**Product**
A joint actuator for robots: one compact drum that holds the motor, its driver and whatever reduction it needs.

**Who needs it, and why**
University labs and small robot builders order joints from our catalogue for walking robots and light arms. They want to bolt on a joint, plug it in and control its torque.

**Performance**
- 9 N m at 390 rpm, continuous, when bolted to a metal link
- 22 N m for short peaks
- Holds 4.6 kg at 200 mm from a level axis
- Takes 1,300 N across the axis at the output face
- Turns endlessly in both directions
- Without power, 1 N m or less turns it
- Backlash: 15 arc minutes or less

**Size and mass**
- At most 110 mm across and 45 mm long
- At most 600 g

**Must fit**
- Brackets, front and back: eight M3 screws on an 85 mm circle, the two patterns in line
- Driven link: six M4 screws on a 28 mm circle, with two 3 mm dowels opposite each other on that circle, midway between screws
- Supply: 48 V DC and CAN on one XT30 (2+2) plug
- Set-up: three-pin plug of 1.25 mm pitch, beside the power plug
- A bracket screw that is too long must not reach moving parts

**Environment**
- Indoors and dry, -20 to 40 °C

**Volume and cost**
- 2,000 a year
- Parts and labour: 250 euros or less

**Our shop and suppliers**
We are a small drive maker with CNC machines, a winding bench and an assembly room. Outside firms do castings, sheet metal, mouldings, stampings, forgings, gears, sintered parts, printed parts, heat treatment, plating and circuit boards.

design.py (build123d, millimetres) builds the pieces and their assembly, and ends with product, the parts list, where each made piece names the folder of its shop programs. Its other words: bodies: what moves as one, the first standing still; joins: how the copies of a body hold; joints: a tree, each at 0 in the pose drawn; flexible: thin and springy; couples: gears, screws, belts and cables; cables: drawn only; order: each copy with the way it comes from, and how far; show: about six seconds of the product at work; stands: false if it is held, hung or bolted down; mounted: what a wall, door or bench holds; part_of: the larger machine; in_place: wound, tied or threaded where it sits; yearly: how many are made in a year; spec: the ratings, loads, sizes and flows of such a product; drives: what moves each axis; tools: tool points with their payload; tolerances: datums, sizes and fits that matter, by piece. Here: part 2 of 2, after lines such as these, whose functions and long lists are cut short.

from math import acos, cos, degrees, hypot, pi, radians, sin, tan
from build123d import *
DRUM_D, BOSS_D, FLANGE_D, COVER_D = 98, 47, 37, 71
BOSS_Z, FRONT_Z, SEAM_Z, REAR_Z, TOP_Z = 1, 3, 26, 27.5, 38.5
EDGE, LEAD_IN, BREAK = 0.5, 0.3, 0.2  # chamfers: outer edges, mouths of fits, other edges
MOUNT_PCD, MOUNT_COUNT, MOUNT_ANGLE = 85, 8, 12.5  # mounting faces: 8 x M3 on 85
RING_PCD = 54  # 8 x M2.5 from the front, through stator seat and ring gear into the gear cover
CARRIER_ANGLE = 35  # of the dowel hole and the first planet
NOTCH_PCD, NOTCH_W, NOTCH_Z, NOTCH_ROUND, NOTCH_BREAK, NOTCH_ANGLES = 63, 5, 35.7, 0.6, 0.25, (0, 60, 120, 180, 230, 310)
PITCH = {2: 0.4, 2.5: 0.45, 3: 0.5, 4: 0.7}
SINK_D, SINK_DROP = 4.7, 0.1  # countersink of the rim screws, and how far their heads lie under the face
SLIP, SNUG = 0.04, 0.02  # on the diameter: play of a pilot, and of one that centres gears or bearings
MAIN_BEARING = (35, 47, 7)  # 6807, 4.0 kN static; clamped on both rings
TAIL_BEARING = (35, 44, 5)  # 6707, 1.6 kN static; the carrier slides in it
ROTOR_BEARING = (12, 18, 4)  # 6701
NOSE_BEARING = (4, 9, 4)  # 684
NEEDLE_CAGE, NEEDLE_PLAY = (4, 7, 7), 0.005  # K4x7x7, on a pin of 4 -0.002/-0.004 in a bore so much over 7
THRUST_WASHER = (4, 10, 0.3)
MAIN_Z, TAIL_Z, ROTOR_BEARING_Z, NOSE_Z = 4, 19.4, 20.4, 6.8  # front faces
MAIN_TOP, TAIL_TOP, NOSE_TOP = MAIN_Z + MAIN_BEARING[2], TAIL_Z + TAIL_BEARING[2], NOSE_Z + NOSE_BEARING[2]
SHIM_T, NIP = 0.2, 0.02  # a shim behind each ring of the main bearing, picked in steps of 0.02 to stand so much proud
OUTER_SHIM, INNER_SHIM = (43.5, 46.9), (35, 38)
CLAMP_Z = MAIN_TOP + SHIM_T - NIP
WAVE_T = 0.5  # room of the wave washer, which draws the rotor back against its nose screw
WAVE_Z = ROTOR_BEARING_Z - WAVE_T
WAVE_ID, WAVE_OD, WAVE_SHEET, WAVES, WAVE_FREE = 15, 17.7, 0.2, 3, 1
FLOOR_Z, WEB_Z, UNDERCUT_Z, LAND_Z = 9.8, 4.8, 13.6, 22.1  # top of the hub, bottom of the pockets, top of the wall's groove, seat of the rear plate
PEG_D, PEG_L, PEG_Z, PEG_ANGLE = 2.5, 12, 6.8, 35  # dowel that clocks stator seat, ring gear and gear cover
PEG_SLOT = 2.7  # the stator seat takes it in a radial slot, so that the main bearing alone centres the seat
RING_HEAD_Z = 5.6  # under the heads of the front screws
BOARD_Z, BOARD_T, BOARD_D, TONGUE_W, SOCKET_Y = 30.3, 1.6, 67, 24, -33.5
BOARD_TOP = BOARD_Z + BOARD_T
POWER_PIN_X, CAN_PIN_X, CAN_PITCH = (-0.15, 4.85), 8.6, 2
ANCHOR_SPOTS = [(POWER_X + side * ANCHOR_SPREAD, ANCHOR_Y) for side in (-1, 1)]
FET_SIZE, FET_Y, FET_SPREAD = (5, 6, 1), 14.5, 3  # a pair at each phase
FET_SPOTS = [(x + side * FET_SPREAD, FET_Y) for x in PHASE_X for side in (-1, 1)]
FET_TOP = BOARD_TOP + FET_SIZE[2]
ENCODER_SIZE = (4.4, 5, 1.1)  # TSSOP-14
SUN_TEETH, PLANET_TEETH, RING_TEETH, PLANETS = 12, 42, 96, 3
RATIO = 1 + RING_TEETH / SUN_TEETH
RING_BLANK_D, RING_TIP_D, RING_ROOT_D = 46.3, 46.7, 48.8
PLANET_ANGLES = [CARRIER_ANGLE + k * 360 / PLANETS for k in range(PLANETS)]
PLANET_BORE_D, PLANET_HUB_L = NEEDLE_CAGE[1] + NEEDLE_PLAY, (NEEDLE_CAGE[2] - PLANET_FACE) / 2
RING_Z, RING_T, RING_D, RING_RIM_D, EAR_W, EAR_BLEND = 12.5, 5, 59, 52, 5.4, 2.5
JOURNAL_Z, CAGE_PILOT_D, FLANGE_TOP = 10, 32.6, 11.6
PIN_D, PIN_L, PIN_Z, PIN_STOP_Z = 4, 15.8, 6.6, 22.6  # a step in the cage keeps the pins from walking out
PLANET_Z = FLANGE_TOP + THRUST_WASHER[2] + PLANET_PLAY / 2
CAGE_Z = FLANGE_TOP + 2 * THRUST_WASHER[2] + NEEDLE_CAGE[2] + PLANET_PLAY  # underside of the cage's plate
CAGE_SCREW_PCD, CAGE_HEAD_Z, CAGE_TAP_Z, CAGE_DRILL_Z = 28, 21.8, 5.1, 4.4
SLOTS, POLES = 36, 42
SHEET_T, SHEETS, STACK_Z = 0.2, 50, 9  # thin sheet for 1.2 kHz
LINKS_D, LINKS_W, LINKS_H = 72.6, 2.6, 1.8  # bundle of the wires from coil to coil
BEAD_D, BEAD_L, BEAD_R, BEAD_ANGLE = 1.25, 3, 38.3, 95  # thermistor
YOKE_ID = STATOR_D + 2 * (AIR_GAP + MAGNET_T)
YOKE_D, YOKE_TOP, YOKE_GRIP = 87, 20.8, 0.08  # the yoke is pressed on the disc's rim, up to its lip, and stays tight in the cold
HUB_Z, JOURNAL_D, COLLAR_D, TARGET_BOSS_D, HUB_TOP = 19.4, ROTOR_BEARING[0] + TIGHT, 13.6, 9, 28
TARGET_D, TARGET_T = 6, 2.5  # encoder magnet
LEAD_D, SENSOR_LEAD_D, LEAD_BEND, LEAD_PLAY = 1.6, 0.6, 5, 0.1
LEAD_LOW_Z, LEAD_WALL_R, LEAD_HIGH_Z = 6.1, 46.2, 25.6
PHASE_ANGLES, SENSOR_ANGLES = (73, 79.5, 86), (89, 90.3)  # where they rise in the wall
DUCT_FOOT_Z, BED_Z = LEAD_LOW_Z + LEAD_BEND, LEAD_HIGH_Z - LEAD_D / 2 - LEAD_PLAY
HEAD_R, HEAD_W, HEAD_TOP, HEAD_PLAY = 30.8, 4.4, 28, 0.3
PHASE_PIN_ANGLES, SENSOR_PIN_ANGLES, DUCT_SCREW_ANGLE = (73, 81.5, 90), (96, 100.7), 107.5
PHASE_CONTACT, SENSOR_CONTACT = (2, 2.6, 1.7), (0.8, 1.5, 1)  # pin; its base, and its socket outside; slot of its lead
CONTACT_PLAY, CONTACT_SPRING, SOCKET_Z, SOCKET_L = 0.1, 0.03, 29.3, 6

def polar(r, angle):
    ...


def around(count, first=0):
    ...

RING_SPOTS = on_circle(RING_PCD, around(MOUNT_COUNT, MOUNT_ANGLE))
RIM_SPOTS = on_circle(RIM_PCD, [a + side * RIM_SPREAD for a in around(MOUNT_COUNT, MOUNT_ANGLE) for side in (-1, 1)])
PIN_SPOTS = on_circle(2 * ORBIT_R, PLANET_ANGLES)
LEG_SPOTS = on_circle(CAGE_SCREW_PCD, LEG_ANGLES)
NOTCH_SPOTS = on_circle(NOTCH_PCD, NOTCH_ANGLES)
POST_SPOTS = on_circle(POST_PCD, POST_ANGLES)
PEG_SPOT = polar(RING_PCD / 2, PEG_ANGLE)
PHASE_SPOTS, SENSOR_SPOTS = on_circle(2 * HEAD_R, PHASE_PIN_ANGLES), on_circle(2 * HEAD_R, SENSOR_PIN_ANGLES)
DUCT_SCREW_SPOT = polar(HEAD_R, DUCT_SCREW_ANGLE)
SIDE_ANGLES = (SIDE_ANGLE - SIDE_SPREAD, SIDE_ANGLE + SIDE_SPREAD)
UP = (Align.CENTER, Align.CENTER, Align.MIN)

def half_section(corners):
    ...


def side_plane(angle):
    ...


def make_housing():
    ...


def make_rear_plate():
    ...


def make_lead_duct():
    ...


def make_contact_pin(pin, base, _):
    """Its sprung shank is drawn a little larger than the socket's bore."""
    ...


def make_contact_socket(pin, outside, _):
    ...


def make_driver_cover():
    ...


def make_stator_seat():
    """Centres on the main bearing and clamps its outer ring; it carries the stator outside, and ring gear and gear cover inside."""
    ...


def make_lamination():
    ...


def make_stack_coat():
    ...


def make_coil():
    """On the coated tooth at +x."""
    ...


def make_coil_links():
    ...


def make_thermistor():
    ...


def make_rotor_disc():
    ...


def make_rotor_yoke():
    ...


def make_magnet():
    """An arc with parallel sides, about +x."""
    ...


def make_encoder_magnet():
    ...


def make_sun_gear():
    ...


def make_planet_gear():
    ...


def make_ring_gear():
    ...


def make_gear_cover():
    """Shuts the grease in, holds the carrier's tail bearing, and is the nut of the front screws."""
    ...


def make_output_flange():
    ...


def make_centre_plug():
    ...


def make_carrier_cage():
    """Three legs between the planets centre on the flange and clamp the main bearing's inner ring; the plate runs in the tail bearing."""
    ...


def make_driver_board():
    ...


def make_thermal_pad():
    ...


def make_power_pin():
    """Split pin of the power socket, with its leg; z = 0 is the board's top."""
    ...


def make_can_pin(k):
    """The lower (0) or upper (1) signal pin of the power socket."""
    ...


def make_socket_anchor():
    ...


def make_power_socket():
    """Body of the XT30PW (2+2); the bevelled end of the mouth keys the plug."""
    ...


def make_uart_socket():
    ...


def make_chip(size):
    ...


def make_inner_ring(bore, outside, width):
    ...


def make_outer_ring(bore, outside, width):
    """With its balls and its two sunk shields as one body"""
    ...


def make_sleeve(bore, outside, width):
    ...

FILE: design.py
def make_wave_washer():
    """At its free height, which the rotor's bearing squeezes to WAVE_T."""
    rise = (WAVE_FREE - WAVE_SHEET) / 2
    with BuildPart() as wave:
        for a in around(12 * WAVES)[:13]:
            with BuildSketch(Plane.XZ.rotated((0, 0, a))):
                with Locations(((WAVE_ID + WAVE_OD) / 4, rise * cos(radians(WAVES * a)))):
                    Rectangle((WAVE_OD - WAVE_ID) / 2, WAVE_SHEET)
        loft()
    with BuildPart() as washer:
        with PolarLocations(0, WAVES):
            add(wave.part)
    return washer.part


def make_dowel(d, length):
    with BuildPart() as dowel:
        Cylinder(d / 2, length, align=UP)
        chamfer(dowel.edges().filter_by(GeomType.CIRCLE), d / 10)
    return dowel.part


def make_cap_screw(d, length):
    """ISO 4762."""
    head_d, key = {2: (3.8, 1.5), 2.5: (4.5, 2)}[d]
    with BuildPart() as screw:
        revolve(half_section([(0, -length), (d, -length, 0.12 * d), (d, 0), (head_d, 0), (head_d, d, 0.08 * d), (0, d)]), Axis.Z)
        with BuildSketch(Plane.XY.offset(d)):
            RegularPolygon(key / 2, 6, major_radius=False)
        extrude(amount=-0.55 * d, mode=Mode.SUBTRACT)
    return screw.part


def make_rim_screw():
    """ISO 10642 M2 x 10."""
    with BuildPart() as screw:
        revolve(half_section([(0, -10), (2, -10, 0.2), (2, -1.24), (4.48, 0), (0, 0)]), Axis.Z)
        with BuildSketch():
            RegularPolygon(1.3 / 2, 6, major_radius=False)
        extrude(amount=-0.9, mode=Mode.SUBTRACT)
    return screw.part


def make_side_screw():
    """ISO 4026 M3 x 3."""
    with BuildPart() as screw:
        revolve(half_section([(0, -3), (3, -3, 0.35), (3, 0), (0, 0)]), Axis.Z)
        with BuildSketch():
            RegularPolygon(1.5 / 2, 6, major_radius=False)
        extrude(amount=-1.2, mode=Mode.SUBTRACT)
    return screw.part


def make_nose_screw():
    """A cap screw M2 x 4 with its captive washer, as one body."""
    with BuildPart() as screw:
        with Locations((0, 0, 0.3)):
            add(make_cap_screw(2, 4))
        Cylinder(5 / 2, 0.3, align=UP)
    return screw.part


def make_duct_screw():
    """Pan-head tapping screw 2.2 x 6.5."""
    with BuildPart() as screw:
        revolve(half_section([(0, -6.5), (0.4, -6.5), (2.2, -4.7), (2.2, 0), (4.2, 0), (4.2, 1.8, 0.7), (0, 1.8)]), Axis.Z)
        with Locations((0, 0, 1.8)), PolarLocations(0, 2, angular_range=180):
            Box(2, 0.5, 2, mode=Mode.SUBTRACT)
    return screw.part


def lead(d, start, angle, base, pin_angle):
    """A lead from the stator: out under the rotor's rim, up and in along the duct, to the base of its pin."""
    out, up, back = Vector(*polar(1, angle)), Vector(0, 0, 1), Vector(*polar(-1, pin_angle))
    wall, bend = out * LEAD_WALL_R, out * (LEAD_WALL_R - LEAD_BEND)
    way = [start, (bend + up * LEAD_LOW_Z, out), (wall + up * DUCT_FOOT_Z, up), (wall + up * (LEAD_HIGH_Z - LEAD_BEND), up), (bend + up * LEAD_HIGH_Z, -out),
           *[(Vector(*polar(HEAD_R + r, pin_angle), LEAD_HIGH_Z), back) for r in (HEAD_W / 2, base / 2)]]
    return {"d": d, "finish": "black PTFE" if d == LEAD_D else "white PTFE", "through": [["housing", list(p), list(v)] for p, v in way]}


def phase_lead(angle, pin_angle):
    return lead(LEAD_D, (Vector(*polar((LINKS_D + LINKS_W) / 2, angle), LEAD_LOW_Z), Vector(*polar(1, angle))), angle, PHASE_CONTACT[1], pin_angle)


def sensor_lead(angle, pin_angle, side):
    start = Vector(*polar(BEAD_R + side * SENSOR_LEAD_D / 2, BEAD_ANGLE), STACK_Z)
    return lead(SENSOR_LEAD_D, (start, Vector(0, 0, -1)), angle, SENSOR_CONTACT[1], pin_angle)


def copies(name, count):
    return [f"{name}-{k + 1}" for k in range(count)]


def put(names, way, travel):
    return {"put": [names] if isinstance(names, str) else names, "from": [0, 0, way], "travel": travel}


if __name__ == "__main__":
    lamination, coil, magnet, planet = make_lamination(), make_coil(), make_magnet(), make_planet_gear()
    pin, washer = make_dowel(PIN_D, PIN_L), make_sleeve(THRUST_WASHER[0] + 0.1, *THRUST_WASHER[1:])
    needles = make_sleeve(NEEDLE_CAGE[0] + NEEDLE_PLAY, PLANET_BORE_D, NEEDLE_CAGE[2] - 0.2)  # rollers and cage as one sleeve
    long_screw, rim_screw, side_screw = make_cap_screw(2.5, 16), make_rim_screw(), make_side_screw()
    board_screw, cover_screw = make_cap_screw(2, 5), make_cap_screw(2.5, 10)
    power_pin, anchor, mosfet = make_power_pin(), make_socket_anchor(), make_chip(FET_SIZE)
    phase_pin, phase_socket = make_contact_pin(*PHASE_CONTACT), make_contact_socket(*PHASE_CONTACT)
    sensor_pin, sensor_socket = make_contact_pin(*SENSOR_CONTACT), make_contact_socket(*SENSOR_CONTACT)
    assembly = Compound(children=[
        Location() * make_housing(),  # Housing-1
        Location() * make_rear_plate(),  # Rear plate-1
        Location() * make_driver_cover(),  # Driver cover-1
        *[side_plane(a).location * side_screw for a in SIDE_ANGLES],  # Side screw
        Location() * make_stator_seat(),  # Stator seat-1
        Location((*PEG_SPOT, PEG_Z)) * make_dowel(PEG_D, PEG_L),  # Seat dowel-1
        *[Location((0, 0, STACK_Z + k * SHEET_T)) * lamination for k in range(SHEETS)],  # Lamination
        Location() * make_stack_coat(),  # Stack coat-1
        *[Location((0, 0, STACK_Z), a) * coil for a in around(SLOTS)],  # Coil
        Location() * make_coil_links(),  # Coil links-1
        Location((*polar(BEAD_R, BEAD_ANGLE), STACK_Z)) * make_thermistor(),  # Thermistor-1
        Location() * make_ring_gear(),  # Ring gear-1
        Location() * make_gear_cover(),  # Gear cover-1
        *[Location((*spot, RING_HEAD_Z), (180, 0, 0)) * long_screw for spot in RING_SPOTS],  # Ring screw
        Location((0, 0, MAIN_Z)) * make_outer_ring(*MAIN_BEARING),  # Main bearing outer-1
        Location((0, 0, MAIN_Z)) * make_inner_ring(*MAIN_BEARING),  # Main bearing inner-1
        Location((0, 0, MAIN_TOP)) * make_sleeve(*OUTER_SHIM, SHIM_T),  # Outer shim-1
        Location((0, 0, MAIN_TOP)) * make_sleeve(*INNER_SHIM, SHIM_T),  # Inner shim-1
        Location((0, 0, TAIL_Z)) * make_outer_ring(*TAIL_BEARING),  # Tail bearing outer-1
        Location((0, 0, TAIL_Z)) * make_inner_ring(*TAIL_BEARING),  # Tail bearing inner-1
        Location() * make_output_flange(),  # Output flange-1
        Location() * make_centre_plug(),  # Centre plug-1
        Location((0, 0, NOSE_Z)) * make_outer_ring(*NOSE_BEARING),  # Nose bearing outer-1
        Location((0, 0, NOSE_Z)) * make_inner_ring(*NOSE_BEARING),  # Nose bearing inner-1
        *[Location((*spot, PIN_Z)) * pin for spot in PIN_SPOTS],  # Planet pin
        *[Location((*spot, z)) * washer for z in (FLANGE_TOP, CAGE_Z - THRUST_WASHER[2]) for spot in PIN_SPOTS],  # Thrust washer
        *[Location((*spot, PLANET_Z + 0.1)) * needles for spot in PIN_SPOTS],  # Needle cage
        *[Location((*spot, PLANET_Z), a + 180 / PLANET_TEETH) * planet for spot, a in zip(PIN_SPOTS, PLANET_ANGLES)],  # Planet gear
        Location() * make_carrier_cage(),  # Carrier cage-1
        *[Location((*spot, CAGE_HEAD_Z)) * long_screw for spot in LEG_SPOTS],  # Cage screw
        Location((0, 0, ROTOR_BEARING_Z)) * make_outer_ring(*ROTOR_BEARING),  # Rotor bearing outer-1
        Location((0, 0, ROTOR_BEARING_Z)) * make_inner_ring(*ROTOR_BEARING),  # Rotor bearing inner-1
        Location((0, 0, WAVE_Z + WAVE_T / 2)) * make_wave_washer(),  # Wave washer-1
        Location() * make_rotor_disc(),  # Rotor disc-1
        Location() * make_rotor_yoke(),  # Rotor yoke-1
        *[Location((0, 0, STACK_Z), a) * magnet for a in around(POLES)],  # Magnet
        Location((0, 0, 0), CARRIER_ANGLE) * make_sun_gear(),  # Sun gear-1
        Location((0, 0, NOSE_Z), (180, 0, 0)) * make_nose_screw(),  # Nose screw-1
        Location((0, 0, HUB_TOP - TARGET_T)) * make_encoder_magnet(),  # Encoder magnet-1
        Location() * make_lead_duct(),  # Lead duct-1
        *[Location((*spot, BED_Z)) * phase_pin for spot in PHASE_SPOTS],  # Phase pin
        *[Location((*spot, BED_Z)) * sensor_pin for spot in SENSOR_SPOTS],  # Sensor pin
        *[Location((*spot, REAR_Z - SINK_DROP)) * rim_screw for spot in RIM_SPOTS],  # Rim screw
        Location((0, 0, BOARD_Z)) * make_driver_board(),  # Driver board-1
        Location((0, 0, BOARD_Z), (180, 0, 0)) * make_chip(ENCODER_SIZE),  # Encoder-1
        *[Location((*spot, BOARD_TOP)) * mosfet for spot in FET_SPOTS],  # MOSFET
        *[Location((*spot, SOCKET_Z)) * phase_socket for spot in PHASE_SPOTS],  # Phase socket
        *[Location((*spot, SOCKET_Z)) * sensor_socket for spot in SENSOR_SPOTS],  # Sensor socket
        Location((0, 0, BOARD_TOP)) * make_power_socket(),  # Power socket-1
        *[Location((x, 0, BOARD_TOP)) * power_pin for x in POWER_PIN_X],  # Power pin
        *[Location((*spot, BOARD_TOP)) * anchor for spot in ANCHOR_SPOTS],  # Socket anchor
        Location((0, 0, BOARD_TOP)) * make_can_pin(0),  # CAN high pin-1
        Location((0, 0, BOARD_TOP)) * make_can_pin(1),  # CAN low pin-1
        Location((0, 0, BOARD_TOP)) * make_uart_socket(),  # UART socket-1
        *[Location((*spot, BOARD_TOP)) * board_screw for spot in POST_SPOTS],  # Board screw
        Location((*DUCT_SCREW_SPOT, BOARD_TOP)) * make_duct_screw(),  # Duct screw-1
        Location((0, 0, FET_TOP)) * make_thermal_pad(),  # Thermal pad-1
        *[Location((*spot, NOTCH_Z)) * cover_screw for spot in NOTCH_SPOTS],  # Cover screw
    ])

BLACK = "#26262a anodised aluminium"
POWER_SOCKET = "AMASS XT30PW (2+2)-M power and CAN socket, 15 A, 30 A peak"
SOCKET_LEGS = [*copies("Power pin", len(POWER_PIN_X)), *copies("Socket anchor", len(ANCHOR_SPOTS)), "CAN high pin-1", "CAN low pin-1"]
BOARD_SOCKETS = [*copies("Phase socket", len(PHASE_SPOTS)), *copies("Sensor socket", len(SENSOR_SPOTS))]
AXIS = {"at": [0, 0, 0], "axis": [0, 0, 1]}
SEAT_PILOT, RING_PILOT = [(MAIN_BEARING[1] + SNUG) / 2, 0, CLAMP_Z - EDGE], [*polar((RING_D - SNUG) / 2, MOUNT_ANGLE), RING_Z + EDGE]

product = {
    "name": "AK80-9 robot joint actuator",
    "yearly": 2000,
    "part_of": "legged robot or robot arm",
    "stands": False,
    "mounted": ["Housing-1"],
    "pieces": {
        "Housing": {"folder": "housing", "material": "aluminium 6061-T6", "finish": BLACK},
        "Rear plate": {"folder": "rear_plate", "material": "aluminium 6061-T6", "finish": BLACK},
        "Driver cover": {"folder": "driver_cover", "material": "aluminium 6061-T6", "finish": BLACK},
        "Output flange": {"folder": "output_flange", "material": "aluminium 7075-T6", "finish": BLACK},
        "Centre plug": {"folder": "centre_plug", "material": "stainless steel 303", "finish": "stainless steel"},
        "Carrier cage": {"folder": "carrier_cage", "material": "aluminium 7075-T6", "finish": "aluminium"},
        "Stator seat": {"folder": "stator_seat", "material": "aluminium 6061-T6", "finish": "aluminium"},
        "Gear cover": {"folder": "gear_cover", "material": "aluminium 6061-T6", "finish": "aluminium"},
        "Lead duct": {"folder": "lead_duct", "material": "PBT-GF30 V0", "finish": "black plastic"},
        "Lamination": {"folder": "lamination", "material": "electrical steel M270-35A", "finish": "steel"},  # this alloy rolled to 0.2 is sold as NO20
        "Rotor disc": {"folder": "rotor_disc", "material": "aluminium 7075-T6", "finish": "aluminium"},
        "Rotor yoke": {"folder": "rotor_yoke", "material": "mild steel S235", "finish": "nickel"},
        "Sun gear": {"folder": "sun_gear", "material": "case-hardening steel 16MnCr5", "finish": "steel"},
        "Planet gear": {"folder": "planet_gear", "material": "case-hardening steel 16MnCr5", "finish": "steel"},
        "Ring gear": {"folder": "ring_gear", "material": "alloy steel 42CrMo4", "finish": "steel"},
        "Driver board": {"folder": "driver_board", "material": "FR4", "finish": "#b9a978 plastic"},
        "Thermal pad": {"folder": "thermal_pad", "material": "silicone", "finish": "#7f9fc0 rubber"},
        "Stack coat": {"bought": "insulating epoxy resin for motor stacks, class H, coated 0.2 thick", "material": "epoxy", "finish": "#2f8f5b plastic", "grams": 2.3},
        "Coil": {"bought": "enamelled copper wire 0.65, class 200: motor winding of 12 turns", "material": "copper", "finish": "copper", "grams": 1.08},
        "Coil links": {"bought": "enamelled copper wire 0.65, class 200: motor winding's links, joined in delta", "material": "copper", "finish": "copper", "grams": 4},
        "Thermistor": {"bought": "NTC thermistor 10 k, glass bead", "material": "glass", "finish": "#b5541c plastic", "grams": 0.01},
        "Magnet": {"bought": "NdFeB N45SH arc magnet 5 x 10 x 1.2, nickel plated", "finish": "nickel", "grams": 0.45},
        "Encoder magnet": {"bought": "MAGNET 6x2.5"},  # magnetised across its diameter
        "Main bearing outer": {"bought": "ball bearing 6807-2RS C3 35 x 47 x 7", "material": "steel", "finish": "steel", "grams": 18},
        "Main bearing inner": {"bought": "ball bearing 6807-2RS C3 35 x 47 x 7", "material": "steel", "finish": "steel", "grams": 9},
        "Tail bearing outer": {"bought": "ball bearing 6707-2RS C3 35 x 44 x 5", "material": "steel", "finish": "steel", "grams": 10},
        "Tail bearing inner": {"bought": "ball bearing 6707-2RS C3 35 x 44 x 5", "material": "steel", "finish": "steel", "grams": 5},
        "Outer shim": {"bought": "bearing shim ring 43.5 x 46.9 x 0.2, picked from 0.1 to 0.36", "material": "steel", "finish": "steel", "grams": 0.38},
        "Inner shim": {"bought": "bearing shim ring 35 x 38 x 0.2, picked from 0.1 to 0.36", "material": "steel", "finish": "steel", "grams": 0.27},
        "Rotor bearing outer": {"bought": "ball bearing 6701-ZZ C3 12 x 18 x 4", "material": "steel", "finish": "steel", "grams": 2.1},
        "Rotor bearing inner": {"bought": "ball bearing 6701-ZZ C3 12 x 18 x 4", "material": "steel", "finish": "steel", "grams": 1},
        "Nose bearing outer": {"bought": "BEARING 684"},
        "Nose bearing inner": {"bought": "BEARING 684"},
        "Needle cage": {"bought": "needle roller bearing cage K4x7x7", "material": "steel", "finish": "steel", "grams": 0.6},
        "Thrust washer": {"bought": "hardened shim washer 4 x 10 x 0.3", "material": "steel", "finish": "steel", "grams": 0.15},
        "Wave washer": {"bought": "wave spring washer 15 x 17.7 x 0.2, three waves, free height 1.0, 10 N at 0.5", "material": "spring steel", "finish": "steel", "grams": 0.1, "flexible": True},
        "Planet pin": {"bought": "hardened needle roller DIN 5402 4 x 15.8 G2, gauge -2/-4 um, 60 HRC, ground", "material": "bearing steel 100Cr6", "finish": "steel", "grams": 1.55},
        "Seat dowel": {"bought": "ISO2338 2.5x12"},
        "Ring screw": {"bought": "ISO4762 M2.5x16", "finish": "blackened steel"},  # class 12.9, tightened to 0.8 N m
        "Cage screw": {"bought": "ISO4762 M2.5x16", "finish": "blackened steel"},  # class 12.9, tightened to 1.2 N m
        "Nose screw": {"bought": "socket cap screw M2 x 4 with captive washer 5 x 0.3", "material": "steel", "finish": "blackened steel", "grams": 0.27,
                       "threads": [{"male": True, "d": 2, "pitch": PITCH[2], "from": [0, 0, 0], "to": [0, 0, -3.7]}]},
        "Rim screw": {"bought": "ISO10642 M2x10", "finish": "stainless steel"},
        "Side screw": {"bought": "ISO4026 M3x3", "finish": "blackened steel"},
        "Duct screw": {"bought": "TAPPING 2.2x6.5", "finish": "blackened steel"},
        "Board screw": {"bought": "ISO4762 M2x5", "finish": "blackened steel"},
        "Cover screw": {"bought": "ISO4762 M2.5x10", "finish": "stainless steel"},
        "Encoder": {"bought": "AS5047D magnetic encoder chip, 14 bit", "finish": "black plastic", "grams": 0.06},
        "MOSFET": {"bought": "MOSFET BSC035N10NS5, 100 V 100 A", "finish": "black plastic", "grams": 0.12},
        "Power socket": {"bought": POWER_SOCKET, "material": "PA6", "finish": "black plastic", "grams": 0.8},
        "Power pin": {"bought": POWER_SOCKET, "material": "brass", "finish": "gold", "grams": 0.4},
        "Socket anchor": {"bought": POWER_SOCKET, "material": "brass", "finish": "tin", "grams": 0.01},
        "CAN high pin": {"bought": POWER_SOCKET, "material": "brass", "finish": "tin", "grams": 0.05},
        "CAN low pin": {"bought": POWER_SOCKET, "material": "brass", "finish": "tin", "grams": 0.05},
        "Phase pin": {"bought": "2 mm bullet contact, sprung pin with solder cup, 20 A, 35 A peak", "material": "brass", "finish": "gold", "grams": 0.3},
        "Phase socket": {"bought": "2 mm bullet contact, board socket, 20 A, 35 A peak", "material": "brass", "finish": "gold", "grams": 0.11},
        "Sensor pin": {"bought": "0.8 mm bullet contact, sprung pin with solder cup, 3 A", "material": "brass", "finish": "gold", "grams": 0.08},
        "Sensor socket": {"bought": "0.8 mm bullet contact, board socket, 3 A", "material": "brass", "finish": "gold", "grams": 0.06},
        "UART socket": {"bought": "JST GH socket SM03B-GHS-TB, 3 pins", "material": "PA6", "finish": "#ece8d8 plastic", "grams": 0.15},
    },
    "bodies": {
        "housing": ["Housing-1"],
        "output": ["Output flange-1", "Centre plug-1", "Carrier cage-1", "Main bearing inner-1", "Inner shim-1", "Tail bearing inner-1", "Nose bearing outer-1",
                   "Rotor bearing outer-1", "Wave washer-1", *copies("Planet pin", PLANETS), *copies("Thrust washer", 2 * PLANETS), *copies("Cage screw", PLANETS)],
        "rotor": ["Rotor disc-1", "Rotor yoke-1", "Sun gear-1", "Nose screw-1", "Encoder magnet-1", "Nose bearing inner-1", "Rotor bearing inner-1", *copies("Magnet", POLES)],
        **{f"planet {k}": [f"Planet gear-{k}", f"Needle cage-{k}"] for k in range(1, PLANETS + 1)},
    },

    "joins": [  # every metric screw is set with threadlocker; the rotor bearing's outer ring slides in its seat, loaded by the wave washer
        # The rotor's yoke and the nose bearing's outer ring are pressed home with retaining compound, good to 150 C
        ["Main bearing outer-1", "Housing-1", "press"], ["Tail bearing outer-1", "Gear cover-1", "press"], ["Seat dowel-1", "Housing-1", "press"],
        *[[f"Lamination-{k + 1}", f"Lamination-{k}", "glue"] for k in range(1, SHEETS)],
        *[[name, "Stator seat-1", "glue"] for name in copies("Lamination", SHEETS)],
        ["Stack coat-1", "Lamination-1", "glue"], *[[name, "Stack coat-1", "glue"] for name in copies("Coil", SLOTS)],
        ["Coil links-1", "Coil-1", "solder"],  # the links join all 36 coils, twelve in series in each side of the delta
        ["Thermistor-1", "Coil-10", "glue"],
        *[[name, "Lead duct-1", "glue"] for name in [*copies("Phase pin", len(PHASE_SPOTS)), *copies("Sensor pin", len(SENSOR_SPOTS))]],
        ["Main bearing inner-1", "Output flange-1", "press"], ["Centre plug-1", "Output flange-1", "press"], ["Nose bearing outer-1", "Output flange-1", "press"],
        *[[name, other, how] for name in copies("Planet pin", PLANETS) for other, how in (("Output flange-1", "press"), ("Carrier cage-1", "glue"))],
        ["Rotor yoke-1", "Rotor disc-1", "press"], ["Sun gear-1", "Rotor disc-1", "press"], ["Encoder magnet-1", "Rotor disc-1", "glue"],
        ["Rotor bearing inner-1", "Rotor disc-1", "press"],
        *[[name, "Rotor yoke-1", "glue"] for name in copies("Magnet", POLES)],
        *[[name, "Driver board-1", "solder"] for name in ["Encoder-1", "UART socket-1", *SOCKET_LEGS, *BOARD_SOCKETS, *copies("MOSFET", len(FET_SPOTS))]],
    ],
    "joints": [
        {"name": "output", "type": "hinge", "on": "housing", "moves": "output", **AXIS},
        {"name": "rotor", "type": "hinge", "on": "housing", "moves": "rotor", **AXIS},
        *[{"name": f"planet {k}", "type": "hinge", "on": "output", "moves": f"planet {k}", "at": [*spot, PLANET_Z], "axis": [0, 0, 1]} for k, spot in enumerate(PIN_SPOTS, 1)],
    ],
    "couples": [
        *[{"follows": f"planet {k}", "drive": "output", "ratio": -RING_TEETH / PLANET_TEETH, "between": [f"Planet gear-{k}", "Ring gear-1"]} for k in range(1, PLANETS + 1)],
        {"follows": "rotor", "drive": "output", "ratio": RATIO, "between": ["Sun gear-1", "Planet gear-1"]},
    ],
    # The rated point needs a metal link on the mounting face to carry its 45 W away; the thermistor folds the current back from 100 C
    "drives": [{"joint": "output", "by": ["Coil-1", "Magnet-1"], "rated": 9, "peak": 22, "speed": 390 * 6, "brake": False}],
    "tools": [{"on": "Output flange-1", "at": [0, 0, 0], "payload_kg": 4.6}],
    # Rails: 48 V (18 to 52), 12 A rated and 30 A peak in the motor, from the robot's fused supply through the XT30 socket; the robot's stop button cuts it there.
    #        Over 56 V the controller stops feeding braking current back; a 5 kW surge diode takes what is faster, such as plugging in live.
    #        3.3 V, 0.2 A, from the board's step-down converter, for controller, encoder and CAN transceiver. 11 to 15 V for the gates, from the gate driver itself.
    # Motor: three half bridges of two MOSFETs with a shunt each, through 2 mm contacts and three leads of 0.75 mm2. Thermistor: a controller input, through two thin leads.
    # Encoder: under the board, on the controller's SPI. Commands: CAN on the power socket; set-up: UART socket. There is no brake and no fan.
    "cables": [*map(phase_lead, PHASE_ANGLES, PHASE_PIN_ANGLES), *map(sensor_lead, SENSOR_ANGLES, SENSOR_PIN_ANGLES, (-1, 1))],
    "order": [
        put("Housing-1", 1, 30), *[{"put": [f"Side screw-{k}"], "from": [*polar(1, a), 0], "travel": 6} for k, a in enumerate(SIDE_ANGLES, 1)],
        put(["Main bearing outer-1", "Main bearing inner-1"], 1, 30), put("Seat dowel-1", 1, 30),
        {"group": "stator", "steps": [  # the stack is baked, deburred and coated; once wound it is varnished, tested at 500 V and bonded on its seat
            *[put(name, 1, 5) for name in copies("Lamination", SHEETS)], {"put": ["Stack coat-1"], "in_place": "poured"},
            {"put": copies("Coil", SLOTS), "in_place": "wound"}, {"put": ["Coil links-1"], "in_place": "wound"}, put("Thermistor-1", 1, 15),
            put("Stator seat-1", -1, 20), put("Outer shim-1", -1, 10)]},
        put("@stator", 1, 30), put("Ring gear-1", 1, 25),
        {"group": "flange", "steps": [
            put("Output flange-1", 1, 10), put(["Nose bearing outer-1", "Nose bearing inner-1"], -1, 15), put(copies("Planet pin", PLANETS), 1, 10)]},
        put("@flange", -1, 25), put("Inner shim-1", 1, 20), put(copies("Thrust washer", PLANETS), 1, 25), put(copies("Needle cage", PLANETS), 1, 25),
        put(copies("Planet gear", PLANETS), 1, 25), put(copies("Thrust washer", 2 * PLANETS)[PLANETS:], 1, 15),
        put("Carrier cage-1", 1, 25), put(copies("Cage screw", PLANETS), 1, 25),
        # Needles, washers and teeth get 2 g of lithium EP grease, NLGI 1, and the ring gear's faces a film of sealant, before the gear cover shuts them in
        {"group": "gear cover", "steps": [put("Gear cover-1", 1, 10), put(["Tail bearing outer-1", "Tail bearing inner-1"], -1, 10)]},
        put("@gear cover", 1, 20), put(copies("Ring screw", MOUNT_COUNT), -1, 20), put("Wave washer-1", 1, 10),
        {"group": "rotor", "steps": [  # it is balanced to G2.5 by spot-drilling the disc's bevel
            put("Rotor disc-1", 1, 10), put("Rotor yoke-1", -1, 10), put(copies("Magnet", POLES), -1, 15), put("Sun gear-1", -1, 20),
            put("Encoder magnet-1", 1, 5), put(["Rotor bearing outer-1", "Rotor bearing inner-1"], -1, 20)]},
        # A 4 mm rod through the nose bearing, screwed into the sun, lets the rotor down against the magnets' pull while the flange is rocked into mesh
        put("@rotor", 1, 30), put("Nose screw-1", -1, 15), put("Centre plug-1", -1, 5),
        # The duct slides down between rotor and leads; they are folded into it in full view, and their pins set in its head
        put("Lead duct-1", 1, 20), put(copies("Phase pin", len(PHASE_SPOTS)), 1, 10), put(copies("Sensor pin", len(SENSOR_SPOTS)), 1, 10),
        put("Rear plate-1", 1, 15), put(copies("Rim screw", len(RIM_SPOTS)), 1, 12),
        {"group": "driver", "steps": [
            put("Driver board-1", 1, 5), put("Encoder-1", -1, 5), put(copies("MOSFET", len(FET_SPOTS)), 1, 5), put("UART socket-1", 1, 5),
            put(BOARD_SOCKETS, 1, 8), put(["Power socket-1", *SOCKET_LEGS], 1, 8)]},
        put("@driver", 1, 10), put(copies("Board screw", len(POST_SPOTS)), 1, 10), put("Duct screw-1", 1, 10), put("Thermal pad-1", 1, 8),
        put("Driver cover-1", 1, 15), put(copies("Cover screw", len(NOTCH_SPOTS)), 1, 15),
    ],
    "show": [{"move": {"output": 90}, "seconds": 1.2}, {"move": {"output": -90}, "seconds": 1.6}, {"move": {"output": 360}, "seconds": 3.2, "steady": True}],
    "tolerances": {  # the pilots that centre the ring gear on the main bearing, the dowel's slot, and the yoke's press fit
        "Stator seat": {"datums": [[RING_PCD / 2, 0, FLOOR_Z], SEAT_PILOT],
                        "features": [{"at": SEAT_PILOT, "size": "H6"}, {"at": [RING_D / 2, 0, RING_Z + EDGE], "size": "H6", "position": 0.02},
                                     {"at": [*polar((RING_PCD + PEG_SLOT) / 2, PEG_ANGLE), RING_Z - EDGE], "size": "H10"}]},
        "Ring gear": {"datums": [[(RING_ROOT_D + RING_RIM_D) / 4, 0, RING_Z], RING_PILOT],
                      "features": [{"at": RING_PILOT, "size": "h7"}, {"at": [*PEG_SPOT, RING_Z + EDGE], "size": "H7", "position": 0.02}]},
        "Rotor disc": {"features": [{"at": [(YOKE_ID + YOKE_GRIP) / 2, 0, YOKE_TOP - EDGE], "size": "js7"}]},
        "Rotor yoke": {"features": [{"at": [YOKE_ID / 2, 0, YOKE_TOP - EDGE], "size": "JS7"}]},
    },
    "spec": {"size": [DRUM_D, DRUM_D, TOP_Z], "grams": 490, "volts": 48,
             "mates": [["Housing-1", "PCD 85"], ["Rear plate-1", "PCD 85"], ["Output flange-1", "PCD 28"]],
             "loads": [{"joint": "output", "newton_metres": 22}, {"on": "Output flange-1", "newtons": 1300, "way": [1, 0, 0], "at": [0, 0, 0]}]},
}
